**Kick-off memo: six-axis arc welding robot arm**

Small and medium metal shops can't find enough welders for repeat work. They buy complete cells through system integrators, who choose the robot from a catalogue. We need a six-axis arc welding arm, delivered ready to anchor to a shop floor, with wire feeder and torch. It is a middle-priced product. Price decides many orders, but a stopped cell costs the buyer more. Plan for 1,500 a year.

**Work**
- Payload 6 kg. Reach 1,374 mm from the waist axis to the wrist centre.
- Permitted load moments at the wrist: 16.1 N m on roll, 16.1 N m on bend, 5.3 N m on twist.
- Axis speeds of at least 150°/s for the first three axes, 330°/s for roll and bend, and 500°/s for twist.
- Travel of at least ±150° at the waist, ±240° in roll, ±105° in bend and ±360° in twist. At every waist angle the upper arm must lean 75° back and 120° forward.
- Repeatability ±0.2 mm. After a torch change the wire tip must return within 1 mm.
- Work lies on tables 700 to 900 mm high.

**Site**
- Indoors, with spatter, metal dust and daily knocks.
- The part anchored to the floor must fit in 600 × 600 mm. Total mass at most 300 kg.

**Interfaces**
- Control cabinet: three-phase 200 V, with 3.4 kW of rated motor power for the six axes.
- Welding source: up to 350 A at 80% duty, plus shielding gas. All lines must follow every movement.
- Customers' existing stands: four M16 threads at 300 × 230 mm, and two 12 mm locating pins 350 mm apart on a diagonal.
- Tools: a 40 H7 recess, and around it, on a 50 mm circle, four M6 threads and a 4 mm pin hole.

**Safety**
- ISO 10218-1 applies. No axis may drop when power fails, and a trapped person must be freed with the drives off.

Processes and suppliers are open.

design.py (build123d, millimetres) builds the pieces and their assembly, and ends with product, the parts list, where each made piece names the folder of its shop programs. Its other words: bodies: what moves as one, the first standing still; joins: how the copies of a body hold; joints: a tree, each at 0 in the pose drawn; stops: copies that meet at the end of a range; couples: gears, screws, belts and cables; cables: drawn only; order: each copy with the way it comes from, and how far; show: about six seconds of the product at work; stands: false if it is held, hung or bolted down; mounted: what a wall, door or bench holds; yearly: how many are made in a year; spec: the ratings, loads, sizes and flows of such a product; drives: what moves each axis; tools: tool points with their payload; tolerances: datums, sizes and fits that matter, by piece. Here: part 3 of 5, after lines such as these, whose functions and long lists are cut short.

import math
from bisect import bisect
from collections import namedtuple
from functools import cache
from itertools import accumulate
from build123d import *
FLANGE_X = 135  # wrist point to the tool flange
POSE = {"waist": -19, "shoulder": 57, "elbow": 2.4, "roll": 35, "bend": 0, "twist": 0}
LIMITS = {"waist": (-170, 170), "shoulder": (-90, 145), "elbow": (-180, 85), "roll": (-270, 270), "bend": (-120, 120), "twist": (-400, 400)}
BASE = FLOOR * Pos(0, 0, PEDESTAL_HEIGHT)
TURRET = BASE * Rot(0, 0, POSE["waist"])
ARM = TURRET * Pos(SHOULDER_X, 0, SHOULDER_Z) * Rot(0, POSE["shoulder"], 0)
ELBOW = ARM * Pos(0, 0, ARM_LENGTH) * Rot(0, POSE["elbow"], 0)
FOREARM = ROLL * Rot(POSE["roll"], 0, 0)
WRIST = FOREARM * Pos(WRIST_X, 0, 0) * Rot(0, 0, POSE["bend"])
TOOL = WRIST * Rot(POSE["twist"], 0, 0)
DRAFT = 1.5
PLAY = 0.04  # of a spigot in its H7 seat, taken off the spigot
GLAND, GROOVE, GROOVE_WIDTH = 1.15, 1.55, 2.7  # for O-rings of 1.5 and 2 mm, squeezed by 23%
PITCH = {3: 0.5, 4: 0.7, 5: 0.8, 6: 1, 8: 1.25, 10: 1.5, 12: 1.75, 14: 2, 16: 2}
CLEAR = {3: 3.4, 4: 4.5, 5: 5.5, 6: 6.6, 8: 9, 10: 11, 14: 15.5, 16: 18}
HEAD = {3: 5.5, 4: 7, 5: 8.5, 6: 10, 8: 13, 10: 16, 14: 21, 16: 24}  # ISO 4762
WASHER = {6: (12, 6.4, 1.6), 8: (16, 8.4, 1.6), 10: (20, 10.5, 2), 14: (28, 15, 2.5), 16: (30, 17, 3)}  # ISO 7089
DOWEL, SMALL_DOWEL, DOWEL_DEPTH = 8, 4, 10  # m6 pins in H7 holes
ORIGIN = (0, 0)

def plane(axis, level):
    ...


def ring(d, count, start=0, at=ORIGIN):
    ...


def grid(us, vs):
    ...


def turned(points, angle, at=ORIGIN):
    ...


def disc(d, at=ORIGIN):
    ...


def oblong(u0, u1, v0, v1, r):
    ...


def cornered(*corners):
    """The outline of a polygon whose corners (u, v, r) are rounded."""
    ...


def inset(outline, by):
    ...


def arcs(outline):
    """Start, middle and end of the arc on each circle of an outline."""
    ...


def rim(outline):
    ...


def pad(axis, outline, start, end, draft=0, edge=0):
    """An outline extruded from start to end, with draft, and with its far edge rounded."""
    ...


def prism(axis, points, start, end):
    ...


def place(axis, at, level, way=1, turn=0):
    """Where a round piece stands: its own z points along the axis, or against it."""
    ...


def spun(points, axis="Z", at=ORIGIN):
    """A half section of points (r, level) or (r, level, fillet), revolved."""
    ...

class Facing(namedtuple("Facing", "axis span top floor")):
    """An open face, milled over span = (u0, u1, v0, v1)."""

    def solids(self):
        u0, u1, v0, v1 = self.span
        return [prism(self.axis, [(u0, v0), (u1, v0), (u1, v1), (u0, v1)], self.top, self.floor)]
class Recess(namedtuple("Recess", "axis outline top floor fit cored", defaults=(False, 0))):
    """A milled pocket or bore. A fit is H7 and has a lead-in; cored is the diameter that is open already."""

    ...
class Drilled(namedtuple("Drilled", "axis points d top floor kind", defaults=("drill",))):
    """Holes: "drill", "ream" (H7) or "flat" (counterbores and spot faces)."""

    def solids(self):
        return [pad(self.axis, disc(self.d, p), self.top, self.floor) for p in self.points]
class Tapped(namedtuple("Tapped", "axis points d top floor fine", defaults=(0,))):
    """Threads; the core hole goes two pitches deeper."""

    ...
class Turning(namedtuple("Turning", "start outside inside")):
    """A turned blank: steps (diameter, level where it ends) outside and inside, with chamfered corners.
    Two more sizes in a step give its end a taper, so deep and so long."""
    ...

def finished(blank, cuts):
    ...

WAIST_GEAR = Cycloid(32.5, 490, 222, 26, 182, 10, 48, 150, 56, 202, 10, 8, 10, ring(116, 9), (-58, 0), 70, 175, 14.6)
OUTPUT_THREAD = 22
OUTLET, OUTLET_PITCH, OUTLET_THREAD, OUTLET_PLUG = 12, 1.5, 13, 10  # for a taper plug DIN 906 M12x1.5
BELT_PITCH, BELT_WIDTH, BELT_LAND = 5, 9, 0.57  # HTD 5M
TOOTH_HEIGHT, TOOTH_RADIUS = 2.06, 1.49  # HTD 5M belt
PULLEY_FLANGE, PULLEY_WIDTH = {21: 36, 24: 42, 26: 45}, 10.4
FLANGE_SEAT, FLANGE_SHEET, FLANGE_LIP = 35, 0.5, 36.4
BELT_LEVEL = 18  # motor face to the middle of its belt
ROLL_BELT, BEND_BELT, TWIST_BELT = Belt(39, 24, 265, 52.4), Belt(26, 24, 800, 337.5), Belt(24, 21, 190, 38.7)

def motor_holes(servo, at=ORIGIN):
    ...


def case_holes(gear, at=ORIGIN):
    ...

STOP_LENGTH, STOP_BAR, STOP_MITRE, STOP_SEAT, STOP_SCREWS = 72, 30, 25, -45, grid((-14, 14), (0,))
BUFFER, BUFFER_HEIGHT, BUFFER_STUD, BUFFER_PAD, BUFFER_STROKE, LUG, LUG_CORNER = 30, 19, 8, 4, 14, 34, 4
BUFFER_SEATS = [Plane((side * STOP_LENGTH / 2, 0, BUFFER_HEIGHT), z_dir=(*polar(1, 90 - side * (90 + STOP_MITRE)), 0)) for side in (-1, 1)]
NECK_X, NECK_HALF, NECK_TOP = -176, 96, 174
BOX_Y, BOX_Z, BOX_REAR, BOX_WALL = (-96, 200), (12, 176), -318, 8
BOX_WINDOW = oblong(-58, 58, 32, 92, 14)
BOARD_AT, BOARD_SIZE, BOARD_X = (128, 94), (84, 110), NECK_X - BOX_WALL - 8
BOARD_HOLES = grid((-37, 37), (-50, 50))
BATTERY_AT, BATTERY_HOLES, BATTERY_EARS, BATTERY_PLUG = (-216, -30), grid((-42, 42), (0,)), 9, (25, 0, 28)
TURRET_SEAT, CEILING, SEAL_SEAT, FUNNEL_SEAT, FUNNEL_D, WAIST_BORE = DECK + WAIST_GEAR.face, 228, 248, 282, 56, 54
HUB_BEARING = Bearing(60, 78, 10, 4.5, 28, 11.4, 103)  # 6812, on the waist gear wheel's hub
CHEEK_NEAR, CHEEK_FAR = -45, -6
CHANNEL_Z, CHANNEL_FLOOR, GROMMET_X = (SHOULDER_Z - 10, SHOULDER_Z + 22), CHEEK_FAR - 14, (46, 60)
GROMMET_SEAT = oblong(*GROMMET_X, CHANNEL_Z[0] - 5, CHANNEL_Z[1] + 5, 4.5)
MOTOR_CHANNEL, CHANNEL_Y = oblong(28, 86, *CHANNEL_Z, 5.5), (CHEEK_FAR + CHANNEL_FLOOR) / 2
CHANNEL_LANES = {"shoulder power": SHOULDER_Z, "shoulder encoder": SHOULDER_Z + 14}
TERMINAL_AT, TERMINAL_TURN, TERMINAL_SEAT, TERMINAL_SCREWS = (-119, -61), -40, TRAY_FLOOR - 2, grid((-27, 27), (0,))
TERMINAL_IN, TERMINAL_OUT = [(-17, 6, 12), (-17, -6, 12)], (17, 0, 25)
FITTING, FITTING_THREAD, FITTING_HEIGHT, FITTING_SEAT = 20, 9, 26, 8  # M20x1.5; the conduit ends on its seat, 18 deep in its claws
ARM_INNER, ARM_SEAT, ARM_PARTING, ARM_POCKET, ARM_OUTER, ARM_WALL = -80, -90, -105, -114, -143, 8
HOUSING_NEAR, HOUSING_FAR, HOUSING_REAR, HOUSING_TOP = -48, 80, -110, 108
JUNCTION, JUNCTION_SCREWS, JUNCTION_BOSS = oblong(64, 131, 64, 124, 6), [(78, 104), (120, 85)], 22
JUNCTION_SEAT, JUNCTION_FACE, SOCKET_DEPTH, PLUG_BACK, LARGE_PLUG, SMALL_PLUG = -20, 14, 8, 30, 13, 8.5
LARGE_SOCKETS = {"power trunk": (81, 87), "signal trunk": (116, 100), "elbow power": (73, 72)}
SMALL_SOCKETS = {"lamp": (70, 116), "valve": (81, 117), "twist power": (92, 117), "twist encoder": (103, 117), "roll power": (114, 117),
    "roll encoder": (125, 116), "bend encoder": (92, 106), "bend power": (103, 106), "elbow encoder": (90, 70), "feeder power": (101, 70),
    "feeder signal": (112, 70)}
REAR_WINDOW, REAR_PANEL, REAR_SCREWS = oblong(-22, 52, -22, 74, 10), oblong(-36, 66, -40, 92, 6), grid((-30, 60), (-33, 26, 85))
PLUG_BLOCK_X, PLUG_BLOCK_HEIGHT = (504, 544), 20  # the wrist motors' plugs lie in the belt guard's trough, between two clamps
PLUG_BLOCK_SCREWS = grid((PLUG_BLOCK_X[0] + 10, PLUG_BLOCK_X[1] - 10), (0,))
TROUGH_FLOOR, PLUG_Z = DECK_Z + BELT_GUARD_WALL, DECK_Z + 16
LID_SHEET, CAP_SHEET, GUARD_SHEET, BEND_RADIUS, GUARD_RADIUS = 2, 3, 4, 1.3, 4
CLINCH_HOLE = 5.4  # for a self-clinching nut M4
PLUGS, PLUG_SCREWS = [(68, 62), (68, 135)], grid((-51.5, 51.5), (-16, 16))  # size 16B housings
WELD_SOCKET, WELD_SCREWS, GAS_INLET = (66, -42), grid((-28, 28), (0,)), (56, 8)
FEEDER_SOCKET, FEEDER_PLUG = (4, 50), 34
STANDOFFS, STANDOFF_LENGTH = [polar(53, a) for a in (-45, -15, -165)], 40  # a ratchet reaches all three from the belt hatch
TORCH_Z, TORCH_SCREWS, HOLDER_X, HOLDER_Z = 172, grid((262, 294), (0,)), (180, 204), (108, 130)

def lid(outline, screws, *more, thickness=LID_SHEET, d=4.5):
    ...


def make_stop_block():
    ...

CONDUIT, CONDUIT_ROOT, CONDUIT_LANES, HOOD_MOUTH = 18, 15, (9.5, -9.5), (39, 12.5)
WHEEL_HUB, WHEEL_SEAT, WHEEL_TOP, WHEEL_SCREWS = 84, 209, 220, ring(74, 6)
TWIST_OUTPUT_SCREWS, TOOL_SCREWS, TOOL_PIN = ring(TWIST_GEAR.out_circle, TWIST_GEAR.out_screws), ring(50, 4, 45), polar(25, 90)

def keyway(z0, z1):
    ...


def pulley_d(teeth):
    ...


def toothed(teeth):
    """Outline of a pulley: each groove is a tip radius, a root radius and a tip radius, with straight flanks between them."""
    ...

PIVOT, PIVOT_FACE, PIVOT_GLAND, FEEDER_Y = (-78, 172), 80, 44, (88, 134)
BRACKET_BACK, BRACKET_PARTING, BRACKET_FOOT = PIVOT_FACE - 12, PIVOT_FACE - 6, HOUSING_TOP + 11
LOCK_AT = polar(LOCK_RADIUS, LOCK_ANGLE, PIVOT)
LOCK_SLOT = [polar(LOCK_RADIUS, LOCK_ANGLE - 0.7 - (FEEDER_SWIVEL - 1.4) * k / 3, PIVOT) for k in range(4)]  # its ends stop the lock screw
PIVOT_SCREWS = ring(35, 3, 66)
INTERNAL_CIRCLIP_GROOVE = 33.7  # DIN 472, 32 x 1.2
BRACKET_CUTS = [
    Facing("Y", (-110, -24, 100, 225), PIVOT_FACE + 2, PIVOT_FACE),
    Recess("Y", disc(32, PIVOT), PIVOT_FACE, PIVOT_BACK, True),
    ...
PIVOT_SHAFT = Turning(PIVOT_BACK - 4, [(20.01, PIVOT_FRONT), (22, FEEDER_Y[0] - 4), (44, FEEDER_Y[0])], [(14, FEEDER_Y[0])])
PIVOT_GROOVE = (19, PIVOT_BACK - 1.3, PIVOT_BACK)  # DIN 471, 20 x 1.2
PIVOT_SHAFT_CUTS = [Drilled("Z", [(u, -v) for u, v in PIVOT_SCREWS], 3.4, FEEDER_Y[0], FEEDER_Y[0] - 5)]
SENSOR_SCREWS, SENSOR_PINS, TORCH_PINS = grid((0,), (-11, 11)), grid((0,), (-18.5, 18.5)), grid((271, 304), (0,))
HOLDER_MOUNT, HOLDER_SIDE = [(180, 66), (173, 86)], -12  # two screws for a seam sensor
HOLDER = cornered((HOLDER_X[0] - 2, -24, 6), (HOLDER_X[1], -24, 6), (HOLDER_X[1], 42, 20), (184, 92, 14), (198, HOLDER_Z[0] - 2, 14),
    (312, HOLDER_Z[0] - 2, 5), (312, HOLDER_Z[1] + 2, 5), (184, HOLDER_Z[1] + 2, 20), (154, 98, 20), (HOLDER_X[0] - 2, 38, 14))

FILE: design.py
HOLDER_CUTS = [
    Recess("X", oblong(-28, 28, -38, 30, 11), HOLDER_X[0] - 2, HOLDER_X[0]),
    Drilled("X", SENSOR_SCREWS, 6.6, HOLDER_X[0], HOLDER_X[1] + 1),
    Drilled("X", SENSOR_SCREWS, 12, HOLDER_X[1], HOLDER_X[1] - 2, "flat"),
    Facing("Z", (172, 314, -16, 16), HOLDER_Z[1] + 2, HOLDER_Z[1]),
    Drilled("Z", TORCH_SCREWS, 6.6, HOLDER_Z[1], HOLDER_Z[0] - 3),
    Recess("Z", oblong(246, 326, -28, 28, 11), HOLDER_Z[0] - 2, HOLDER_Z[0]),
    Drilled("X", SENSOR_PINS, SMALL_DOWEL, HOLDER_X[0], HOLDER_X[0] + DOWEL_DEPTH, "ream"),
    Drilled("Z", TORCH_PINS, SMALL_DOWEL, HOLDER_Z[1], HOLDER_Z[1] - DOWEL_DEPTH, "ream"),
    Drilled("Y", HOLDER_MOUNT, 12, HOLDER_SIDE - 2, HOLDER_SIDE, "flat"),
    Tapped("Y", HOLDER_MOUNT, 6, HOLDER_SIDE, HOLDER_SIDE + 14),
]


def feeder_bracket_casting():
    upright = [(-100, HOUSING_TOP + 2, 6), (-54, HOUSING_TOP + 2, 6), *((*p, 11) for p in LOCK_SLOT[::-1]), (*PIVOT, 28)]
    with BuildPart() as bracket:
        add([pad("Y", upright, BRACKET_PARTING, PIVOT_FACE + 2, DRAFT), pad("Y", upright, BRACKET_PARTING, BRACKET_BACK, DRAFT, 2)])
        add(pad("Y", oblong(-105, -49, HOUSING_TOP - 3.5, BRACKET_FOOT + 3.5, 5), BRACKET_PARTING, 2, 1.1))
        add(pad("Y", disc(44, PIVOT), BRACKET_PARTING, PIVOT_GLAND - 2, 3))
        fillet(bracket.edges(Select.NEW), 3)
    return bracket.part


def make_feeder_bracket():
    return finished(feeder_bracket_casting(), BRACKET_CUTS)


def make_feeder_shaft():
    d, z0, z1 = PIVOT_GROOVE
    return finished(PIVOT_SHAFT.solid() - sleeve(24, d, z0, z1), PIVOT_SHAFT_CUTS)


def torch_holder_casting():
    return pad("Y", HOLDER, 0, -14, DRAFT, 2) + pad("Y", HOLDER, 0, 14, DRAFT, 2)


def make_torch_holder():
    return finished(torch_holder_casting(), HOLDER_CUTS)


BOARD_THICK, BOARD_PLUGS = 1.6, {"power": (-18, -22), "buttons": (32, 0.5), "battery": (-18, -45), "encoders": (8, -45)}


def make_brake_board():
    return lid(oblong(-BOARD_SIZE[0] / 2, BOARD_SIZE[0] / 2, -BOARD_SIZE[1] / 2, BOARD_SIZE[1] / 2, 2), BOARD_HOLES, thickness=BOARD_THICK, d=3.2)


# ---------------------------------------------------------------- bought drives
def rod(d, z0, z1, at=ORIGIN):
    return pad("Z", disc(d, at), z0, z1)


def sleeve(d, bore, z0, z1):
    return spun([(bore / 2, z0), (d / 2, z0), (d / 2, z1), (bore / 2, z1)])


def stepped(start, *steps, bore=0):
    """Round steps (diameter, level where it ends)."""
    levels = [start] + [z for _, z in steps]
    return spun([(bore / 2, start), *[(d / 2, z) for k, (d, _) in enumerate(steps) for z in levels[k:k + 2]], (bore / 2, levels[-1])])


def hexagon(flats, z0, z1):
    return prism("Z", ring(flats / math.cos(math.radians(30)), 6), z0, z1)


def unit(solids, less=()):
    with BuildPart() as part:
        add(list(solids))
        if less:
            add(list(less), mode=Mode.SUBTRACT)
    return part.part


def pin_holes(points, d, face, depth):
    """A round hole for the first dowel, and a slot toward it for the second."""
    first, r = Vector(points[0]), (d + PLAY) / 2
    slots = [[(*tuple(Vector(p) + (first - Vector(p)).normalized() * s)[:2], r) for s in (-0.3, 0.3)] for p in points[1:]]
    return [pad("Z", outline, face, face + depth) for outline in (disc(2 * r, points[0]), *slots)]


def servo_levels(servo):
    """Where the stator and the brake end, behind the motor's face."""
    return -round(0.62 * servo.length), -round(0.82 * servo.length)


LEAD_CAP = (6, 17)  # height and length


def servo_sockets(servo):
    """Power and encoder socket; on the small motors, where these two leads leave their caps, toward the shaft."""
    if servo.square > 40:
        return (servo.square / 2 + 10, 0, -servo.length / 2), (0.4 * servo.square + 8, 0, -round(0.89 * servo.length))
    return [(servo.square / 2 + LEAD_CAP[0] / 2, side * LEAD_CAP[0] / 2, servo_levels(servo)[1] + LEAD_CAP[1]) for side in (-1, 1)]

def lead_cap(servo, side, start, foot):
    (high, long), back = LEAD_CAP, servo_levels(servo)[1]
    return pad("X", oblong(*sorted((0.1 * side, high * side)), back + start, back + long, 1), foot, servo.square / 2 + high)


def servo_frame(servo, z0, z1):
    half, corner = servo.square / 2, servo.circle / 2 ** 0.5 - servo.square / 2 - 0.8 * HEAD[servo.screw]
    return prism("Z", [p for a in range(0, 360, 90) for p in turned([(half, -corner), (half, corner)], a)], z0, z1)


def make_servo_stator(servo):
    half, end, (x, _, z) = servo.square / 2, servo_levels(servo)[0], servo_sockets(servo)[0]
    solids = [pad("Z", oblong(-half, half, -half, half, half / 6), -servo.flange, 0), servo_frame(servo, end, -servo.flange),
        rod(servo.spigot - PLAY, 0, 3)]
    socket = [pad("X", oblong(-11, 11, z - 11, z + 11, 3), half - 1, x)] if servo.square > 40 else []
    return unit(solids + socket, [rod(0.55 * servo.square + 1, end + 8, -12), rod(servo.shaft + 0.06, end, 3),
        *(rod(CLEAR[servo.screw], -servo.flange, 0, p) for p in motor_holes(servo))])


def make_servo_rotor(servo):
    shaft = stepped(6 - servo.length, (servo.shaft - 0.02, servo_levels(servo)[0] + 8.3), (0.55 * servo.square, -12.3),
        (servo.shaft - 0.02, servo.reach))
    if servo.shaft < 10:
        return unit([shaft], [prism("Z", [(3.5, -4), (5, -4), (5, 4), (3.5, 4)], 5, servo.reach)])  # flat for the set screw
    key = prism("Z", [(0, -2.95), (12, -2.95), (12, 2.95), (0, 2.95)], servo.reach - 26, servo.reach - 4)
    return unit([shaft, key], [rod(6, servo.reach - 16, servo.reach)])


def make_servo_brake(servo):
    front, back = servo_levels(servo)
    cap = [] if servo.square > 40 else [lead_cap(servo, -1, 0, servo.square / 2)]
    return unit([servo_frame(servo, back, front), *cap],
        [rod(servo.shaft + 0.5, back, front), sleeve(0.75 * servo.square, 0.45 * servo.square, back + 5, front)])


def make_servo_encoder(servo):
    front, (x, _, z) = servo_levels(servo)[1], servo_sockets(servo)[1]
    socket = [pad("X", oblong(-8, 8, z - 6, z + 6, 2), 10, x) if servo.square > 40 else lead_cap(servo, 1, -3, 12) - servo_frame(servo, front, 0)]
    return unit([pad("Z", disc(0.8 * servo.square), front, -servo.length, 0, 3), *socket], [rod(0.5 * servo.square, 4 - servo.length, front)])


def bearing_levels(gear):
    return 1 - gear.spigot, gear.nose - 15


def make_cycloid_case(gear):
    case = stepped(-gear.spigot, (gear.body - 2 * PLAY, 0), (gear.d, gear.flange), (gear.body - 1, gear.nose), bore=gear.output + 4)
    groove = sleeve(gear.body, gear.body - 2 * GROOVE, (-gear.spigot - GROOVE_WIDTH) / 2, (GROOVE_WIDTH - gear.spigot) / 2)
    return unit([case], [groove, rod(gear.output + 12, gear.nose - 6, gear.nose), *(rod(CLEAR[gear.screw], 0, gear.flange, p)
        for p in case_holes(gear))])


def face_ring_bore(gear):
    return gear.bore + 18


def make_cycloid_output(gear):
    carrier = stepped(1 - gear.spigot, (gear.output - 16, gear.nose - 7), (gear.output - PLAY, gear.face), bore=gear.bore)
    groove = sleeve(face_ring_bore(gear) + 4, face_ring_bore(gear) + 4 - 2 * GROOVE_WIDTH, gear.face - GROOVE, gear.face)
    middle = sum(bearing_levels(gear)) / 2 + 4
    crank = [rod(12, -gear.spigot, middle, (gear.output / 2 - 18, 0)), pad("X", disc(14, (0, middle)), 0, gear.output / 2),
        rod(8, middle, gear.face, (gear.bore / 2 + 2, 0))]
    openings = [Rot(0, 0, angle) * hole for angle in (30, 150, 270) for hole in crank]
    return unit([carrier], [groove, *openings, rod(gear.bore + 8, gear.face - 16, gear.face),
        rod(DOWEL, gear.face - DOWEL_DEPTH - 1, gear.face, gear.pin),
        *(rod(gear.out_screw, gear.face - OUTPUT_THREAD, gear.face, p) for p in gear.out_points)])


def make_cycloid_bearing(gear):
    return sleeve(gear.output + 4, gear.output - 15.94, 0, 7.95)


def cycloid_disc_width(gear):
    rear, front = bearing_levels(gear)
    return (front - rear - 9) / 2


def make_cycloid_disc(gear):
    return sleeve(gear.output + 3, gear.output - 16, 0, cycloid_disc_width(gear) - 0.5)


def make_cycloid_seal(gear):
    return sleeve(gear.output + 12, gear.output, 0, 6)


def make_cycloid_input(gear, shaft_end):
    return unit([rod(gear.bore - 0.1, shaft_end - 28, shaft_end + 26)], [rod(19, shaft_end - 28, shaft_end), keyway(shaft_end - 28, shaft_end - 2),
        rod(6.6, shaft_end, shaft_end + 18), rod(11, shaft_end + 18, shaft_end + 26)])


def make_centre_gear():
    top = TURRET_SEAT - WHEEL_SEAT
    return unit([stepped(top, (WHEEL_HUB - PLAY, 0.8 - WAIST_GEAR.spigot), (WAIST_GEAR.bore - 1, WAIST_GEAR.face - 16.05),
        (HUB_BEARING.bore - PLAY, WAIST_GEAR.face - 6), bore=WAIST_BORE)], [rod(5, top, top + 11, p) for p in WHEEL_SCREWS])


def make_wave_housing(gear):
    case = stepped(-gear.depth, (gear.body - PLAY, 0), (gear.d, gear.flange), (gear.body, gear.face - 4), bore=gear.shaft + 0.1)
    return unit([case], [rod(gear.output + 0.06, -8, gear.face), *(rod(gear.screw + 0.5, 0, gear.flange, p) for p in case_holes(gear))])


def make_wave_output(gear):
    return unit([sleeve(gear.output - PLAY, gear.shaft + 0.9, -7.9, gear.face)], [rod(gear.screw, gear.face - 8, gear.face, p)
        for p in ring(gear.out_circle, gear.out_screws)])


def make_wave_input(gear):
    shaft = stepped(-gear.hub_end, (gear.hub - PLAY, -gear.depth - 0.2), (gear.shaft, gear.face - 1), bore=gear.bore)
    return unit([shaft], [rod(3, -gear.hub_end, 6 - gear.hub_end, p) for p in ring(gear.hub_circle, 6)])


PULLEY_SCREW_Z = BELT_LEVEL - 9.5


def make_motor_pulley(teeth):
    low, high, flange = BELT_LEVEL - PULLEY_WIDTH / 2, BELT_LEVEL + PULLEY_WIDTH / 2, PULLEY_FLANGE[teeth]
    return unit([stepped(low - 8.2, (20, low - 1.2), (flange, low)), pad("Z", toothed(teeth), low, high), rod(flange, high, high + 1.2)],
        [rod(8, 0, high + 2), pad("X", disc(4, (0, PULLEY_SCREW_Z)), 0, 11)])


def make_pulley_flange():
    bore, knee, edge = FLANGE_SEAT / 2, pulley_d(BEND_BELT.teeth) / 2 + 0.3, PULLEY_FLANGE[BEND_BELT.teeth] / 2
    face = [(bore, 0), (knee, 0), (edge, 0.4)]
    return spun(face + [(r, z + FLANGE_SHEET) for r, z in face[::-1]])


def make_belt(belt):
    """From the reducer's pulley at the origin to the motor's on +x."""
    lands = [(0, 0, pulley_d(belt.teeth) / 2), (belt.centres, 0, pulley_d(belt.motor_teeth) / 2)]
    bows, z = arcs(lands), BELT_WIDTH / 2
    runs = [(Vector(a[2]), Vector(b[0])) for a, b in (bows, bows[::-1])]
    runs = [(a, (b - a).normalized(), int((b - a).length)) for a, b in runs]
    teeth = [a + way * s + Vector(-way.Y, way.X) * (TOOTH_HEIGHT - TOOTH_RADIUS) for a, way, long in runs for s in range(12, long - 11, BELT_PITCH)]
    return unit([pad("Z", inset(lands, -1.6), -z, z) - pad("Z", lands, -z, z), *(rod(2 * TOOTH_RADIUS, -z, z, (p.X, p.Y)) for p in teeth)])


# ---------------------------------------------------------------- other bought parts
@cache
def make_screw(standard, d, length):
    if standard == "ISO7380":
        head, height = spun([(0, 0), (0.95 * d, 0), (0.95 * d, 0.1 * d), (0.75 * d, 0.35 * d), (0.4 * d, 0.55 * d), (0, 0.55 * d)]), 0.55 * d
    else:
        head, height = rod(HEAD[d], 0, d), d
    return unit([head, rod(d, -length, 0)], [hexagon(0.62 * d if standard == "ISO7380" else 0.8 * d, 0.45 * height, height)])


EXTERNAL_CIRCLIP_T = 1.2  # ring thickness
EXTERNAL_CIRCLIP_LUG = 4  # height of the lugs, across the ring
EXTERNAL_CIRCLIP_B = 2.6  # ring's width opposite the gap
EXTERNAL_CIRCLIP_HOLE = 2  # plier holes
EXTERNAL_CIRCLIP_WIDE = 4  # width of a lug, along the ring
EXTERNAL_CIRCLIP_GROOVE = 19  # groove diameter
EXTERNAL_CIRCLIP_GAP = 3.6  # gap between the lugs, fitted


def make_external_circlip_ring():
    inner = EXTERNAL_CIRCLIP_GROOVE / 2  # it sits on the groove's floor
    across = EXTERNAL_CIRCLIP_GAP / 2 + EXTERNAL_CIRCLIP_WIDE / 2  # from the middle to a plier hole
    with BuildPart() as ring:
        with BuildSketch() as flat:
            with Locations((0, 0.2 * EXTERNAL_CIRCLIP_B)):
                Circle(inner + 0.8 * EXTERNAL_CIRCLIP_B)  # off centre: the ring thins towards its lugs
            with Locations((-across, -0.6 * inner), (across, -0.6 * inner)):
                Rectangle(EXTERNAL_CIRCLIP_WIDE, inner + EXTERNAL_CIRCLIP_LUG, align=(Align.CENTER, Align.MAX))
            Circle(inner + EXTERNAL_CIRCLIP_LUG, mode=Mode.INTERSECT)
            Circle(inner, mode=Mode.SUBTRACT)
            Rectangle(EXTERNAL_CIRCLIP_GAP, inner + 2 * EXTERNAL_CIRCLIP_LUG, align=(Align.CENTER, Align.MAX), mode=Mode.SUBTRACT)
            fillet(flat.vertices(), 0.15 * EXTERNAL_CIRCLIP_B)
            down = math.sqrt((inner + EXTERNAL_CIRCLIP_LUG - EXTERNAL_CIRCLIP_HOLE) ** 2 - across**2)
            with Locations((-across, -down), (across, -down)):
                Circle(EXTERNAL_CIRCLIP_HOLE / 2, mode=Mode.SUBTRACT)  # for the pliers
        extrude(amount=EXTERNAL_CIRCLIP_T)
    return ring.part


INTERNAL_CIRCLIP_T = 1.2  # ring thickness
INTERNAL_CIRCLIP_LUG = 5.4  # height of the lugs, across the ring
INTERNAL_CIRCLIP_B = 3.2  # ring's width opposite the gap
INTERNAL_CIRCLIP_HOLE = 2.5  # plier holes
INTERNAL_CIRCLIP_GAP = 6.6  # gap between the lugs, fitted


def make_internal_circlip_ring():
    outer = INTERNAL_CIRCLIP_GROOVE / 2  # it presses on the groove's floor
    reach, across = outer - INTERNAL_CIRCLIP_LUG + INTERNAL_CIRCLIP_HOLE, INTERNAL_CIRCLIP_GAP / 2 + INTERNAL_CIRCLIP_HOLE  # a plier hole
    turn = math.asin(across / reach)
    with BuildPart() as ring:
        with BuildSketch() as flat:
            Circle(outer + INTERNAL_CIRCLIP_B)
            with Locations((0, -0.2 * INTERNAL_CIRCLIP_B)):
                Circle(outer - 0.8 * INTERNAL_CIRCLIP_B, mode=Mode.SUBTRACT)  # off centre: the ring thins towards its lugs
            with Locations(Location((0, 0, 0), (0, 0, math.degrees(turn)))):
                with Locations((-INTERNAL_CIRCLIP_GAP / 4, -outer)):
                    Rectangle(2 * INTERNAL_CIRCLIP_HOLE + INTERNAL_CIRCLIP_GAP / 2, 2 * INTERNAL_CIRCLIP_LUG)
            mirror(about=Plane.YZ)
            Circle(outer, mode=Mode.INTERSECT)
            Rectangle(INTERNAL_CIRCLIP_GAP, 2 * outer, align=(Align.CENTER, Align.MAX), mode=Mode.SUBTRACT)
            fillet(flat.vertices(), 0.2 * INTERNAL_CIRCLIP_B)
            with Locations(*[(side * across, -reach * math.cos(turn)) for side in (-1, 1)]):
                Circle(INTERNAL_CIRCLIP_HOLE / 2, mode=Mode.SUBTRACT)  # for the pliers
        extrude(amount=INTERNAL_CIRCLIP_T)
    return ring.part


SHAFT_SEAL_D = 50  # shaft diameter
SHAFT_SEAL_OD = 72  # outer diameter, of the housing's bore
SHAFT_SEAL_W = 8  # width
SHAFT_SEAL_DUST = 1  # dust lips: 0 for type A, 1 for type AS


def make_shaft_seal_seal():
    r, h, w = SHAFT_SEAL_D / 2, (SHAFT_SEAL_OD - SHAFT_SEAL_D) / 2, SHAFT_SEAL_W  # h is the room between shaft and housing
    ring = [(0.93, 0), (1, 0.1), (1, 0.9), (0.93, 1), (0.76, 1), (0.72, 0.95), (0.72, 0.28)]
    # the lip touches the shaft at 0.72 of the width: steep (45 deg) on the oil side, shallow (25 deg) on the air side
    lip = [(0.3, 0.28), (0.25, 0.42), (0.3, 0.56), (0.3, 0.76), (0.36, 0.8), (0.36, 0.88), (0.3, 0.95), (0.23, 0.95), (0, 0.72), (0.205, 0.28),
        (0.22, 0)]
    with BuildPart() as seal:
        with BuildSketch(Plane.XZ):
            with BuildLine():
                Polyline(*[(r + a * h, b * w) for a, b in ring], *[(r + a * w, b * w) for a, b in lip], close=True)
            make_face()
            with Locations((r + 0.34 * w, 0.66 * w)):
                Circle(0.07 * w)  # the garter spring, in its groove, a little to the air side of the edge
            if SHAFT_SEAL_DUST:
                with BuildLine():
                    Polyline(*[(r + a * w, b * w) for a, b in [(0.25, 0.02), (0.25, 0.2), (0, 0.1), (0, 0.04)]], close=True)
                make_face()
        revolve(axis=Axis.Z)
    return seal.part


def make_bearing_ring(bearing, seat):
    circle = (bearing.bore + bearing.d) / 2
    lip = circle + math.copysign(0.6 * bearing.ball, seat - circle)
    race = Pos(0, 0, bearing.width / 2) * Solid.make_torus(circle / 2, 0.52 * bearing.ball)
    return unit([Turning(0, [(max(seat, lip), bearing.width)], [(min(seat, lip), bearing.width)]).solid()], [race])


def make_bearing_balls(bearing):
    circle, middle, ball = (bearing.bore + bearing.d) / 2, bearing.width / 2, bearing.ball
    cage = sleeve(circle + 0.35 * ball, circle - 0.35 * ball, middle - 0.2 * ball, middle + 0.6 * ball)
    return unit([cage, *(Pos(*p, middle) * Solid.make_sphere(ball / 2) for p in ring(circle, bearing.balls))])


def make_eye_bolt():
    return unit([stepped(-17, (10, 0), (25, 6)), Solid.make_torus(17.5, 5, Plane((0, 0, 23.5), z_dir=(0, 1, 0)))])


def make_stop_buffer(buffer):
    top = BUFFER - BUFFER_PAD
    return unit([rod(BUFFER, 2, top)], [rod(BUFFER - 2 * buffer.wall, 2, top - 3)])


def make_buffer_pad():
    return unit([pad("Z", disc(BUFFER), BUFFER - BUFFER_PAD, BUFFER, 0, 2)])


def make_buffer_plate():
    return stepped(-BUFFER_STUD, (8, 0), (BUFFER, 2))


def make_dowel(d, length):
    r, end = d / 2 + 0.005, d / 10
    return spun([(0, 0), (r - end, 0), (r, end), (r, length - end), (r - end, length), (0, length)])


def make_diamond_pin(d=DOWEL, length=2 * DOWEL_DEPTH, under=0.03):
    """Its head is so much under its H7 hole and bears on two narrow lands, as in DIN 6321, which leaves it room along x."""
    r, tip, waist = d / 2 + 1, 0.2, 3 * d / 8
    flanks = [[(side * x, y) for x, y in ((tip, -r), (r, -r), (r, r), (tip, r), (waist, 0))] for side in (-1, 1)]
    head = (length / 2, length)
    return unit([make_dowel(d, length)], [sleeve(2 * r, d - under, *head), *(prism("Z", flank, *head) for flank in flanks)])


def make_outlet_plug():
    return unit([rod(OUTLET, -OUTLET_PLUG, 0)], [hexagon(6, -5, 0)])


def make_conduit_fitting():
    """A claw ring in its socket locks in the conduit's corrugations, and a sealing insert under it grips the cable."""
    body = [rod(FITTING, -FITTING_THREAD, 0), hexagon(24, 0, 6), pad("Z", disc(24), 6, FITTING_HEIGHT, 0, 1.5), rod(25, 15, 22)]
    return unit(body, [rod(10, -FITTING_THREAD, FITTING_SEAT), rod(CONDUIT, FITTING_SEAT, FITTING_HEIGHT)])


def make_washer(d):
    outside, bore, thick = WASHER[d]
    return sleeve(outside, bore, 0, thick)


def make_o_ring(bore, cord, seat):
    """As it lies on its seat: stretching thins its cord."""
    thinned = cord * math.sqrt((bore + cord) / (seat + cord))
    return unit([Solid.make_torus((seat + thinned) / 2, thinned / 2)])


def make_grommet(hole, bore, sheet):
    flange = hole + (3 if hole < 12 else 6)
    return stepped(-sheet - 2, (flange, -sheet), (hole, 0), (flange, 2), bore=bore)


def make_push_in_grommet(hole, bore, grip):
    return stepped(-grip, (hole + 0.6, 0), (hole + 4, 3), bore=bore)


def make_clinch_nut():
    return stepped(-0.9, (CLINCH_HOLE, 0), (7.9, 2), bore=4)


def make_standoff():
    return unit([hexagon(10, 0, STANDOFF_LENGTH), rod(6, -8, 0)], [rod(6, STANDOFF_LENGTH - 12, STANDOFF_LENGTH)])


LUG_MOUTH = (18, 0, 2.8)
WELD_LUG_MOUTH, WELD_PALM, WELD_PALM_THICK, WELD_BARREL = (38, 0, 8.6), [(0, 0, 11), (20, 0, 6)], 2, 17  # DIN 46234, 8-70


def make_earth_lug():
    palm = pad("Z", [(0, 0, 5), (9, 0, 3)], 0, 1.7)
    return unit([palm, pad("X", disc(5.5, LUG_MOUTH[1:]), 9, LUG_MOUTH[0])], [rod(6.4, 0, 2)])


def make_weld_lug():
    palm = pad("Z", WELD_PALM, 0, WELD_PALM_THICK)
    return unit([palm, pad("X", disc(WELD_BARREL, WELD_LUG_MOUTH[1:]), WELD_PALM[1][0], WELD_LUG_MOUTH[0])], [rod(8.4, 0, WELD_PALM_THICK)])


def make_terminal_body():
    """Brass, with a clamping screw over each cable."""
    ports = [*TERMINAL_IN, TERMINAL_OUT]
    return unit([pad("Z", oblong(-17, 17, -13, 13, 2), 5, 34)], [Pos(x / 2, y) * hexagon(5, 30, 34) for x, y, _ in ports])


def make_terminal_housing():
    shell = [pad("Z", oblong(-22, 22, -16, 16, 3), 0, 39, 0, 2), pad("Z", [(*p, 6) for p in TERMINAL_SCREWS], 0, 4)]
    ports = [pad("X", disc(d, (y, z)), x, 1.4 * x) for d, (x, y, z) in zip((10.5, 10.5, CONDUIT + 0.5), (*TERMINAL_IN, TERMINAL_OUT))]
    keyholes = [rod(7, 34, 39, (x / 2, y)) for x, y, _ in (*TERMINAL_IN, TERMINAL_OUT)]
    return unit(shell, [pad("Z", oblong(-17, 17, -13, 13, 2), 5, 34), *ports, *keyholes, *(rod(4.5, 0, 4, p) for p in TERMINAL_SCREWS)])


def make_plug_block():
    return unit([pad("Z", oblong(*PLUG_BLOCK_X, -10, 10, 1), 0, PLUG_BLOCK_HEIGHT)], [rod(4.5, 0, PLUG_BLOCK_HEIGHT, p) for p in PLUG_BLOCK_SCREWS])


def make_lead_clamp(wide, high):
    """A saddle on one screw, and a tie drawn tight round the bundle."""
    seat = PLUG_Z - TROUGH_FLOOR - high / 2
    bundle = oblong(-wide / 2, wide / 2, seat, seat + high, 2.2)
    return unit([pad("Z", oblong(-6, 15, -7, 7, 2), 0, 3), pad("Z", oblong(6, 15, -4, 4, 1), 3, seat), pad("X", inset(bundle, -1.2), 8, 13)],
        [pad("X", bundle, 6, 15), rod(CLEAR[4], 0, 3)])


def make_lamp_lens():
    return unit([stepped(1, (26, 4), (22, 6)), pad("Z", disc(22), 6, 10, 0, 2)])


def make_lamp():
    return unit([stepped(-30, (20, -28), (22, 0), (30, 6))], [make_lamp_lens()])


def make_socket_cap():
    return unit([pad("Z", disc(32), 0, 26, 0, 3), rod(20, -8, 0)])


def make_plug_housing():
    levers = [pad("Y", [(x, 16, 5), (x * 1.25, 44, 4)], y, y * 1.1) for x in (-30, 30) for y in (-22, 22)]
    pins = [pad("Y", disc(7, (x, 16)), -26, 26) for x in (-30, 30)]
    solids = [pad("Z", oblong(-57, 57, -22.5, 22.5, 4), 0, 4), pad("Z", oblong(-46.5, 46.5, -21.5, 21.5, 5), 4, 29),
        pad("Z", oblong(-40, 40, -17, 17, 2), -10, 0), *levers, *pins]
    return unit(solids, [rod(4.5, 0, 4, p) for p in PLUG_SCREWS])


HOOD_GLAND = (-72, 0, 108)


def make_plug_hood():
    gland = place("X", (0, HOOD_GLAND[2]), -42, -1) * unit([hexagon(30, 0, 20), rod(24, 20, 30)])
    return unit([pad("Z", oblong(-46.5, 46.5, -21.5, 21.5, 8), 29, 134, 1, 5), gland])


def make_weld_socket():
    solids = [pad("Z", oblong(-35, 35, -17, 17, 6), 0, 4), pad("Z", oblong(-21, 21, -16, 16, 6), 4, 34, 2, 3), rod(20, -14, 0)]
    return unit(solids, [rod(13, 12, 34), *(rod(4.5, 0, 4, p) for p in WELD_SCREWS)])


GAS_TAIL, GAS_BRANCH = 26, (5, 0, -18)


def make_gas_coupling():
    body = stepped(-GAS_TAIL, (10, -12), (12, 4), (17, 14), (22, 32), (16, 38))
    return unit([hexagon(19, 0, 8), body], [rod(6, -GAS_TAIL, 38), pad("X", disc(4, GAS_BRANCH[1:]), 0, 6)])


def make_pressure_switch():
    return unit([stepped(-10, (12, 0), (20, 4)), pad("Z", oblong(-17, 17, -26, 46, 4), 4, 32, 0, 2), pad("Y", disc(26, (0, 18)), -26, -44, 0, 3)])


def make_battery():
    plug = pad("Z", turned(oblong(-5, 5, -3, 3, 1), 0, BATTERY_PLUG), 20, BATTERY_PLUG[2])
    return unit([pad("Z", oblong(-48, 48, -10, 10, 4), 0, BATTERY_EARS), pad("Z", oblong(-35, 35, -18, 18, 5), 0, 20, 0, 3), plug],
        [rod(4, 0, BATTERY_EARS, p) for p in BATTERY_HOLES])


def clip_eye(d):
    return d / 2 + 11, 0, d / 2 + 2.5


def make_clip(d, screw):
    x, _, z = clip_eye(d)
    band = [pad("Y", disc(d + 2.4, (x, z)), -7, 7), prism("Z", [(-6, -7), (x - 1, -7), (x - 1, 7), (-6, 7)], 1.5, 3), rod(10, 0, 2)]
    return unit(band, [pad("Y", disc(d, (x, z)), -7, 7), rod(CLEAR[screw], 0, 3)])


# Diameter and place (y, z) of each cable where it passes from the connector box into the base
LANES = {"waist power": (8, -6, 40), "waist encoder": (5, 42, 40), "shoulder power": (8, -18, 42), "shoulder encoder": (5, 33, 40),
         "power trunk": (10, 8, 58), "signal trunk": (9, 42, 58), "weld 1": (10, -36, 64), "weld 2": (10, -36, 77), "gas": (6, 22, 76)}


def make_cable_entry():
    wall = NECK_X - BOX_WALL
    return unit([pad("X", inset(BOX_WINDOW, -0.3), wall, NECK_X - 1), pad("X", inset(BOX_WINDOW, -2), wall - 2, wall)],
        [pad("X", disc(d, at), wall - 2, NECK_X) for d, *at in LANES.values()])


def make_channel_grommet():
    """Its ends lie in two notches of the channel, and the cover's rim presses it down."""
    block = pad("Y", GROMMET_SEAT, CHANNEL_FLOOR, CHEEK_FAR + 0.3)
    return unit([block], [pad("X", disc(LANES[name][0], (CHANNEL_Y, z)), *GROMMET_X) for name, z in CHANNEL_LANES.items()])


def keyed(size, at=ORIGIN):
    """A square with one corner off."""
    return turned([(u * size / 2, v * size / 2) for u, v in ((-1, -1), (1, -1), (1, 0.4), (0.4, 1), (-1, 1))], 0, at)


def make_junction():
    sockets = [prism("Y", keyed(size + 0.1, at), JUNCTION_FACE - SOCKET_DEPTH, JUNCTION_FACE)
        for size, places in ((LARGE_PLUG, LARGE_SOCKETS), (SMALL_PLUG, SMALL_SOCKETS)) for at in places.values()]
    wells = [place("Y", p, 0) * stepped(JUNCTION_SEAT, (CLEAR[4], JUNCTION_SEAT + 3), (8, JUNCTION_FACE)) for p in JUNCTION_SCREWS]
    return unit([pad("Y", JUNCTION, JUNCTION_SEAT, JUNCTION_FACE)], sockets + wells)


def make_junction_plug(size):
    return unit([prism("Y", keyed(size), JUNCTION_FACE - SOCKET_DEPTH, PLUG_BACK)])


def make_feeder_plug():
    return unit([stepped(-12, (20, 0), (28, 10)), pad("Z", disc(25), 10, FEEDER_PLUG, 0, 6)])


STAY_SCREW, STAY_EYE, STAY_LOOP, STAY_WAY = REAR_SCREWS[2], 1, (-163, -25, 106), (3, -1, 4)


def make_cable_stay():
    """A coated wire: its eye lies under a screw of the rear panel, and its end is bent round the feeder's cable."""
    panel, (y, z), loop = HOUSING_REAR - LID_SHEET, STAY_SCREW, Plane(STAY_LOOP, z_dir=STAY_WAY)
    knee = Vector(panel - 6, y, z + 7)
    reach = (loop.origin - knee).project_to_plane(Plane((0, 0, 0), z_dir=STAY_WAY))
    wire = loop.origin - reach.normalized() * 6.2 - knee
    return unit([pad("X", [(y, z, 4.5), (y, knee.Z, 2.5)], panel, panel - STAY_EYE), pad("X", disc(4, (y, knee.Z)), panel, knee.X - 1),
        Solid.make_cylinder(1.5, wire.length, Plane(knee, z_dir=wire)), loop.location * sleeve(16, 9, -2, 2)],
        [pad("X", disc(CLEAR[4], STAY_SCREW), panel, panel - STAY_EYE)])


def make_gas_valve():
    heads = [place("X", p, -22, -1) * make_screw("ISO7380", 4, 6) for p in grid((-23, 23), (13, 41))]
    return unit([rod(16, -14, 0), hexagon(24, 0, 7), pad("Z", oblong(-22, 22, -30, 30, 4), 7, 48, 0, 2), pad("X", disc(20, (0, 28)), -34, 34, 0, 2),
        *heads])


def make_cable_gland(thread, cable):
    solids = [rod(thread, -8, 0), hexagon(thread + 4, 0, 4), rod(thread, 4, 6), hexagon(thread + 4, 6, 15), pad("Z", disc(thread + 2), 15, 20, 0, 4)]
    return unit(solids, [rod(cable, -8, 20)])


FEEDER_MIDDLE = sum(FEEDER_Y) / 2
WIRE_LINE = Pos(-125, FEEDER_MIDDLE, 294) * Rot(0, 66, 0)  # z runs with the wire
FEEDER = cornered((-110, 150, 8), (-62, 142, 8), (12, 227, 8), (44, 298, 8), (16, 332, 8), (-42, 294, 14), (-82, 234, 14))
FEED_ROLLS, FEEDER_SCREWS = [(-22, 284), (14, 300)], [(-47, 232), (-14, 215), (16, 250), (14, 268)]
# The welding current enters the brass guide on its far side, by a lug under a rubber boot. A clip on the feeder's body holds
# the cable just before it, so the lug bears no pull and can't turn
WELD_STUD, WELD_PAD, WELD_PAD_D, WELD_THREAD, CABLE_SOCKET = (0, 108), 20, 22, 15, 184  # the torch cable leaves at the socket
WELD_LUG = place("Y", WELD_STUD, WELD_PAD, 1, 80)
WELD_CLIP = WELD_LUG * Pos(60, clip_eye(CONDUIT)[0], WELD_LUG_MOUTH[2] - clip_eye(CONDUIT)[2]) * Rot(0, 0, -90)
PRESSURE_KNOB = Plane((-52, FEEDER_MIDDLE - 8, 279), z_dir=(-3, 0, 2))  # on the body's sloping edge


def make_feeder_body():
    near, far = FEEDER_Y
    lugs = [WIRE_LINE * pad("Z", [(0, 0, 14), (44, 0, 12)], s, s + 12) for s in (76, 128)]
    solids = [*(pad("Y", FEEDER, FEEDER_MIDDLE, y, 0, 3) for y in FEEDER_Y), pad("Y", disc(14, LOCK_AT), PIVOT_FACE, near), *lugs,
        WIRE_LINE * WELD_CLIP * pad("Z", [(0, 0, 8), (-12, -24, 10)], 0, -12),
        *(pad("Y", disc(30, p), far, far + 12, 0, 2) for p in FEED_ROLLS),
        *(place("Y", p, near, -1) * make_screw("ISO4762", 4, 6) for p in FEEDER_SCREWS)]
    holes = [pad("Y", disc(3, p), near, near + 8) for p in turned(PIVOT_SCREWS, 0, PIVOT)]
    return unit(solids, [*holes, pad("Y", disc(6, LOCK_AT), PIVOT_FACE, PIVOT_FACE + 16), pad("Y", disc(14, PIVOT), near, near + 10),
        WIRE_LINE * rod(20, 40, 200), WIRE_LINE * WELD_CLIP * rod(6, -12, 0)])


def make_feeder_motor():
    return unit([pad("Y", oblong(-45, -3, 223, 265, 6), FEEDER_Y[1], FEEDER_Y[1] + 72, 0, 3)])


def make_pressure_knob():
    return unit([pad(PRESSURE_KNOB, disc(18), 0, 14, 0, 3)])


def make_wire_guide():
    boss = pad("Y", disc(WELD_PAD_D, WELD_STUD), 4, WELD_PAD)
    return unit([stepped(40, (16, 52), (20, 150), (24, 195)), hexagon(22, 54, 68), hexagon(22, 100, 116), boss],
        [rod(3, 40, 195), rod(12, CABLE_SOCKET, 195), pad("Y", disc(8, WELD_STUD), WELD_PAD, WELD_PAD - WELD_THREAD)])


def make_lug_boot():
    """Its cap is stretched by 6% over the guide's boss, and its sleeve by as much over the lug's barrel."""
    mouth, *eye = WELD_LUG_MOUTH
    return unit([pad("Z", disc(WELD_PAD_D + 6), -6, 20, 0, 4), pad("Z", inset(WELD_PALM, -2), -2, 8), pad("X", disc(CONDUIT + 3.6, eye), 0, 48)],
        [stepped(-6, (WELD_PAD_D - 1.2, 0), (WELD_PAD_D + 1, 17)), pad("Z", inset(WELD_PALM, -0.3), 0, WELD_PALM_THICK + 0.2),
            pad("X", disc(WELD_BARREL - 1, eye), 0, mouth), pad("X", disc(CONDUIT, eye), mouth, 48)])


def make_shock_sensor():
    body = stepped(FLANGE_X - 4, (40 - PLAY, FLANGE_X), (63, FLANGE_X + 8), (58, 152), (64, 172), (46, HOLDER_X[0]))
    holes = [*(rod(6.6, FLANGE_X, FLANGE_X + 8, p) for p in TOOL_SCREWS),
        *(pad("Z", [(*p, 5.6), (p[0] * 1.5, p[1] * 1.5, 5.6)], FLANGE_X + 8, HOLDER_X[0]) for p in TOOL_SCREWS)]
    pins = pin_holes([TOOL_PIN], SMALL_DOWEL, FLANGE_X, 7) + pin_holes(SENSOR_PINS, SMALL_DOWEL, HOLDER_X[0], -7)
    return unit([body], [*holes, *pins, *(rod(6, HOLDER_X[0] - 15, HOLDER_X[0], p) for p in SENSOR_SCREWS)])


TORCH_BODY, NECK_END, NECK_RADIUS, NECK_ANGLE = (215, 378), 464, 60, 35
NOZZLE = Pos(NECK_END, 0, TORCH_Z - NECK_RADIUS) * Rot(0, NECK_ANGLE, 0) * Pos(0, 0, NECK_RADIUS) * Rot(0, 90, 0)  # z runs to the tip
NOZZLE_TIP = 132


def make_torch_body():
    rear, front = TORCH_BODY
    body = spun([(0, rear), (8, rear), (11, rear + 40), (23, rear + 46, 4), (27, front - 40), (27, front, 5), (0, front)], "X", (0, TORCH_Z))
    return unit([body, pad("Z", oblong(252, 310, -14, 14, 4), HOLDER_Z[1], TORCH_Z)],
        [*pin_holes(TORCH_PINS, SMALL_DOWEL, HOLDER_Z[1], 7), *(rod(6, HOLDER_Z[1], HOLDER_Z[1] + 16, p) for p in TORCH_SCREWS)])


def make_torch_nut():
    return unit([place("X", (0, TORCH_Z), TORCH_BODY[0]) * hexagon(25, 30, 38)], [make_torch_body()])


def make_torch_neck():
    centre = Axis((NECK_END, 0, TORCH_Z - NECK_RADIUS), (0, 1, 0))
    bow = Solid.revolve(Face(plane("X", NECK_END) * rim(disc(19, (0, TORCH_Z)))), NECK_ANGLE, centre)
    return unit([pad("X", disc(19, (0, TORCH_Z)), TORCH_BODY[1], NECK_END), pad("X", disc(32, (0, TORCH_Z)), TORCH_BODY[1], TORCH_BODY[1] + 26, 0, 3),
        bow, NOZZLE * rod(19, 0, 36)])


# ---------------------------------------------------------------- pieces, in the order of assembly
WHITE, GREY, BLUE, DARK, BLACK = "#eef0ec paint", "#59656f paint", "#30506c paint", "#39444e paint", "#17181a paint"
# The links' castings come from the foundry solution treated and aged: A356-T6
IRON, S235, DC01, C45 = "cast iron", "mild steel S235", "steel DC01", "steel C45"
A356, SHEET_ALU, BAR_ALU = "aluminium A356", "aluminium 5052-H32", "aluminium 6061-T6"
UP, DOWN, AHEAD, BACK, FAR, NEAR = (0, 0, 1), (0, 0, -1), (1, 0, 0), (-1, 0, 0), (0, 1, 0), (0, -1, 0)
FRAMES = {"base": BASE, "turret": TURRET, "upper arm": ARM, "elbow housing": ELBOW, "forearm": FOREARM, "wrist": WRIST, "tool": TOOL, "feeder": ELBOW}
PIECES, MAKERS, PLACES, BODIES, JOINS, JOINTS, COUPLES, DRIVES, ORDER = {}, {}, {}, {name: [] for name in FRAMES}, [], [], [], [], []


def point(frame, at=(0, 0, 0)):
    return [round(c, 3) for c in (frame * Pos(*at)).position]


def heading(frame, way=UP):
    return [round(c, 6) for c in (frame * Pos(*way)).position - frame.position]


def copy_of(name, body, maker, where, entry):
    PIECES.setdefault(name, entry), MAKERS.setdefault(name, maker), PLACES.setdefault(name, []).append(where)
    BODIES.setdefault(body, []).append(f"{name}-{len(PLACES[name])}")
    return BODIES[body][-1]


def made(name, body, maker, where, material, finish):
    return copy_of(name, body, maker, where, {"folder": maker.__name__.removeprefix("make_"), "material": material, "finish": finish})


def bought(name, body, maker, where, sold_as, material=None, finish=None, grams=None, threads=None, **more):
    entry = {"bought": sold_as, "material": material, "finish": finish, "grams": grams and round(grams, 1), "threads": threads, **more}
    return copy_of(name, body, maker, where, {key: value for key, value in entry.items() if value})


def threads(d, start, end, points=(ORIGIN,), male=False, pitch=None, axis="Z"):
    return [{"male": male, "d": d, "pitch": pitch or PITCH[d], "from": point(place(axis, p, start)), "to": point(place(axis, p, end))}
        for p in points]


def put(copies, frame, way=UP, travel=60):
    ORDER.append({"put": [copies] if isinstance(copies, str) else list(copies), "from": heading(frame, way), "travel": travel})
    return copies


def lead_in(copy, frame, *moves):
    """A piece whose way in turns a corner; the moves count from its place outward."""
    ORDER.append({"put": [copy], "path": [heading(frame, move) for move in moves]})


def group(name, first, frame, *moves):
    """The steps from the one that puts the copy first on are done on the bench."""
    start = next(k for k, step in enumerate(ORDER) if first in step.get("put", ()))
    way = {"path": [heading(frame, move) for move in moves]}
    ORDER[start:] = [{"group": name, "steps": ORDER[start:]}, {"put": ["@" + name], **way}]


def screws(name, body, size, frame, axis, points, level, way, standard="ISO4762", finish=None, travel=0):
    d, length = size
    copies = [bought(name, body, lambda: make_screw(standard, d, length), frame * place(axis, p, level, way), f"{standard} M{d}x{length}",
        finish=finish) for p in points]
    return put(copies, frame * place(axis, ORIGIN, level, way), UP, travel or length + 2)


def lid_screws(body, frame, points, level=LID_SHEET, travel=0):
    return screws("Lid screw", body, (4, 10), frame, "Z", points, level, 1, "ISO7380", "zinc steel", travel)


def fit_lid(name, body, maker, where, points, material, finish, thickness=LID_SHEET):
    put(made(name, body, maker, where, material, finish), where, UP, 50)
    lid_screws(body, where, points, thickness)


def sheet_grommet(name, body, where, hole, bore, sheet):
    sold_as = f"rubber grommet for a {hole} mm hole, {hole} x {bore}, {sheet} mm panel"
    return bought(name, body, lambda: make_grommet(hole, bore, sheet), where, sold_as, "rubber", "black rubber", hole / 8, flexible=True)


def fit_clinch_nuts(body, sheet, frame, points):
    nuts = put([bought("Clinch nut", body, make_clinch_nut, frame * place("Z", p, 0, -1), "CLINCH M4") for p in points], frame, DOWN, 10)
    JOINS.extend([nut, sheet, "press"] for nut in nuts)

def fit_o_ring(body, bore, cord, where, way=UP, travel=20, seat=None):
    put(bought(f"O-ring {bore} x {cord}", body, lambda: make_o_ring(bore, cord, seat or bore), where, f"ORING {bore}x{cord}", "rubber NBR"), where,
        way, travel)


def fit_flange_ring(body, spigot, face, travel=20):
    """The O-ring in the step round a spigot's seat; the frame's z points out of the face."""
    fit_o_ring(body, spigot, 1.5, face * Pos(0, 0, 0.75 - GLAND), UP, travel)


def fit_reducer_rings(gear, case_body, output_body, where):
    """The case's ring is stretched by 1 to 3%, so that it hugs its groove on the way in."""
    fit_o_ring(case_body, gear.ring, 2, where * Pos(0, 0, -gear.spigot / 2), DOWN, 40, gear.body - 2 * GROOVE)
    fit_o_ring(output_body, face_ring_bore(gear), 2, where * Pos(0, 0, gear.face + 1 - GROOVE))


def fit_grease_plug(body, where):
    make_plug = lambda: unit([stepped(-8, (10, 0), (14, 3))], [hexagon(5, -2, 3)])
    put(bought("Plug sealing ring", body, lambda: sleeve(13.5, 10.2, 0, 1), where, "flat sealing ring DIN 7603 10 x 13.5 x 1, copper", "copper",
        "copper", 0.6), where, UP, 20)
    put(bought("Grease plug", body, make_plug, where * Pos(0, 0, 1), "screw plug DIN908 M10x1, steel, hexagon socket 5", "steel", "zinc steel", 7,
        threads(10, 0, -8, male=True, pitch=1)), where, UP, 20)


def fit_outlet_plug(body, face):
    put(bought("Grease outlet plug", body, make_outlet_plug, face * Pos(0, 0, -0.5), "taper screw plug DIN906 M12x1.5 with thread sealant, steel",
        "steel", "zinc steel", 7, threads(OUTLET, 0, -OUTLET_PLUG, male=True, pitch=OUTLET_PITCH)), face, UP, 20)


def fit_bearing(name, bearing, shaft_body, shaft, where, way):
    """Its inner ring is pressed onto the shaft, which takes up most of its clearance, and its outer ring slides into the turret."""
    sold_as = f"thin section bearing {bearing.bore} x {bearing.d} x {bearing.width}, radial, clearance C3, {bearing.kilonewtons} kN"
    parts = (("inner ring", shaft_body, lambda: make_bearing_ring(bearing, bearing.bore), 0.41),
        ("outer ring", "turret", lambda: make_bearing_ring(bearing, bearing.d), 0.47), ("balls", "turret", lambda: make_bearing_balls(bearing), 0.12))
    rings = [bought(f"{name} {part}", body, maker, where, sold_as, "bearing steel", "bright steel", share * bearing.grams)
        for part, body, maker, share in parts]
    JOINS.append([put(rings, where, way, 40)[0], shaft, "press"])


def fit_washers(name, body, d, frame, axis, points, level, way):
    copies = [bought(name, body, lambda: make_washer(d), frame * place(axis, p, level, way), f"ISO7089 M{d}") for p in points]
    return put(copies, frame * place(axis, ORIGIN, level, way), UP, 40)


def fit_dowels(name, body, holder, size, frame, axis, points, face, way):
    """Pins that are driven into the holder's face, and stand out of it."""
    d, length = size
    pins = [bought(name, body, lambda: make_dowel(d, length), frame * place(axis, p, face - way * DOWEL_DEPTH, way),
        f"hardened dowel pin {d} m6 x {length}, steel, ISO 8734", "bearing steel", "bright steel", d * d * length / 165) for p in points]
    JOINS.extend([pin, holder, "press"] for pin in put(pins, frame * place(axis, ORIGIN, face, way), UP, 20))


def fit_diamond_pins(body, holder, frames):
    """They clock a flange beside its pilot; each frame's x points to the joint's axis."""
    sold_as = f"hardened diamond locating pin {DOWEL} m6 x {2 * DOWEL_DEPTH}, no shoulder"
    pins = [bought("Diamond pin", body, make_diamond_pin, where, sold_as, "bearing steel", "bright steel", 6.2) for where in frames]
    JOINS.extend([pin, holder, "press"] for pin in put(pins, frames[0], UP, 20))


def fit_lock_nut(name, body, thread, where):
    """It lies against the back of a wall; the frame's z points out of the wall's front."""
    put(bought(name, body, lambda: unit([hexagon(thread + 4, -4, 0)], [rod(thread, -4, 0)]), where,
        f"hex lock nut M{thread}x1.5, {thread + 4} across flats, 4 high", "brass", "brass", thread / 3, threads(thread, 0, -4, pitch=1.5)),
        where, DOWN, 25)


def fit_blanking_plug(body, where):
    put(bought("Blanking plug", body, lambda: unit([stepped(-8, (16, 0), (20, 4))], [hexagon(8, 0, 4)]), where, "blanking screw plug M16x1.5",
        "aluminium", "zinc steel", 7, threads(16, 0, -8, male=True, pitch=1.5)), where, UP, 25)


def fit_gland(name, body, thread, cable, where):
    put(bought(name, body, lambda: make_cable_gland(thread, cable), where, f"cable gland M{thread}x1.5 for a cable of {cable} mm", "PA6",
        "black plastic", thread * 0.7, threads(thread, 0, -8, male=True, pitch=1.5)), where, UP, 20)


def fit_conduit_fittings(body, frames):
    for where in frames:
        put(bought("Conduit fitting", body, make_conduit_fitting, where, f"conduit fitting M{FITTING}x1.5 with claw ring for corrugated conduit "
            f"{CONDUIT} and cable strain relief", "PA6", "black plastic", 9, threads(FITTING, 0, -FITTING_THREAD, male=True, pitch=1.5)),
            where, UP, 20)


def fit_earth(body, where):
    put(bought("Earth lug", body, make_earth_lug, where, "bare ring terminal 6 mm2, M6", "copper", "tin", 2.1), where)
    fit_washers("Earth washer", body, 6, where, "Z", [ORIGIN], 1.7, 1)
    screws("Earth screw", body, (6, 12), where, "Z", [ORIGIN], 3.3, 1, finish="zinc steel")


def fit_clip(name, body, d, where, screw=4, onward=()):
    clip = bought(name, body, lambda: make_clip(d, screw), where, f"lined cable clamp, P-clip {d} x 14", "steel", "zinc steel", 3 + d / 3)
    lead_in(clip, where, (0, 0, 20), *onward)


def fit_screwed_clip(name, body, d, where):
    fit_clip(name, body, d, where)
    screws("Clamp screw", body, (4, 8), where, "Z", [ORIGIN], 3, 1, "ISO7380", "zinc steel")


def fit_grommets(name, body, wall, frames, hole, bore, grip):
    for where in frames:
        grommet = bought(name, body, lambda: make_push_in_grommet(hole, bore, grip), where, f"push-in cable grommet {hole} x {bore}", "rubber NBR",
            "black rubber", 3)
        JOINS.append([put(grommet, where, UP, 20), wall, "press"])


def fit_stop(joint, body, casting, frame, stop, buffer, colour):
    where, name = frame * place("Y", *stop.points([ORIGIN]), STOP_SEAT, -1, stop.angle - 90), f"{joint.capitalize()} stop buffer"
    fit_dowels("Dowel", body, casting, (DOWEL, 20), where, "Z", [ORIGIN], 0, 1)
    block = put(made("Stop block", body, make_stop_block, where, C45, GREY), where)
    sold_as = (f"single-use crash buffer {BUFFER} x {BUFFER} with M8 stud, folding aluminium tube with bonded plate and urethane pad, "
        f"{buffer.kilonewtons} kN over {BUFFER_STROKE} mm, {buffer.kilonewtons * BUFFER_STROKE} J")
    for seat in (where * seat.location for seat in BUFFER_SEATS):
        tube, *ends = put([bought(name, body, lambda: make_stop_buffer(buffer), seat, sold_as, "aluminium", f"{colour} paint", 6 + 4 * buffer.wall),
            bought(f"{name} pad", body, make_buffer_pad, seat, sold_as, "rubber", f"{colour} rubber", 3.3),
            bought(f"{name} plate", body, make_buffer_plate, seat, sold_as, "steel", "zinc steel", 14, threads(8, 0, -BUFFER_STUD, male=True))],
            seat, UP, 20)
        JOINS.extend([end, tube, "glue"] for end in ends)
    group(f"{joint} stop", block, where, (0, 0, 40))
    screws("Stop block screw", body, (10, 35), where, "Z", STOP_SCREWS, STOP_BAR - 10, 1)


def fit_output_screws(name, gear, at, length):
    d, points = gear.out_screw, turned(gear.out_points, 0, at)
    fit_washers(f"Output washer M{d}, 300 HV", "upper arm", d, ARM, "Y", points, ARM_POCKET, -1)
    screws(name, "upper arm", (d, length), ARM, "Y", points, ARM_POCKET - WASHER[d][2], -1)


def hinge(name, on_body, moves, frame, way=UP):
    limits = {"range": [round(end - POSE[name], 1) for end in LIMITS[name]]} if name in LIMITS else {}
    JOINTS.append({"name": name, "type": "hinge", "on": on_body, "moves": moves, "at": point(frame), "axis": heading(frame, way), **limits})


def fit_servo(joint, body, servo, where, rated, peak, speed):
    """Stator, rotor, brake and encoder of one motor, and the drive that it gives its joint: motor torque times ratio,
    at 80% through a cycloidal and 70% through a strain wave reducer, or the reducer's own rating where that is less."""
    name, grams = f"Servo {servo.watts} W", servo.kg * 1000
    sold_as = (f"AC servo motor 200 V {servo.watts} W, {servo.torque} N m, 6000 rpm, with oil seal, "
        f"24 V brake {servo.brake} N m and 17 bit absolute encoder")
    end_thread = threads(6, servo.reach, servo.reach - 16) if servo.shaft > 10 else None
    parts = [bought(f"{name} stator", body, lambda: make_servo_stator(servo), where, sold_as, "steel", BLACK, 0.55 * grams),
             bought(f"{name} rotor", f"{joint} rotor", lambda: make_servo_rotor(servo), where, sold_as, "steel", "bright steel", 0.25 * grams,
                 end_thread),
             bought(f"{name} brake", body, lambda: make_servo_brake(servo), where, sold_as, "steel", "grey steel", 0.16 * grams),
             bought(f"{name} encoder", body, lambda: make_servo_encoder(servo), where, sold_as, "PBT-GF30", "black plastic", 0.04 * grams)]
    hinge(f"{joint} rotor", body, f"{joint} rotor", where)
    DRIVES.append({"joint": joint, "by": parts[:2], "rated": rated, "peak": peak, "speed": speed, "brake": True})
    return put(parts, where, DOWN, 130)


def cycloid(joint, gear, case_body, output_body, input_body, where, make_input, input_threads=None):
    """Case, output and input of a cycloidal reducer, then its seal, main bearings and discs."""
    name, grams, (rear, front) = f"{joint.capitalize()} reducer", gear.kg * 1000, bearing_levels(gear)
    sold_as = f"cycloidal reducer {gear.d} with angular contact main bearings, {gear.ratio} to 1, {gear.torque} N m"
    part = lambda label, body, maker, level, share, tapped=None, material="alloy steel", finish="bright steel": bought(f"{name} {label}", body, maker,
        where * Pos(0, 0, level), sold_as, material, finish, share * grams, tapped)
    return [part("case", case_body, lambda: make_cycloid_case(gear), 0, 0.34, finish="grey steel"),
            part("output", output_body, lambda: make_cycloid_output(gear), 0, 0.48, threads(gear.out_screw, gear.face, gear.face - OUTPUT_THREAD,
                gear.out_points)),
            part("input gear", input_body, make_input, 0, 0.036, input_threads),
            part("lip seal", case_body, lambda: make_cycloid_seal(gear), gear.nose - 6, 0.004, None, "rubber NBR", "black rubber"),
            *(part("main bearing", case_body, lambda: make_cycloid_bearing(gear), level, 0.025) for level in (rear, front)),
            *(part("disc", output_body, lambda: make_cycloid_disc(gear), rear + 8.75 + k * cycloid_disc_width(gear), 0.045) for k in (0, 1))]
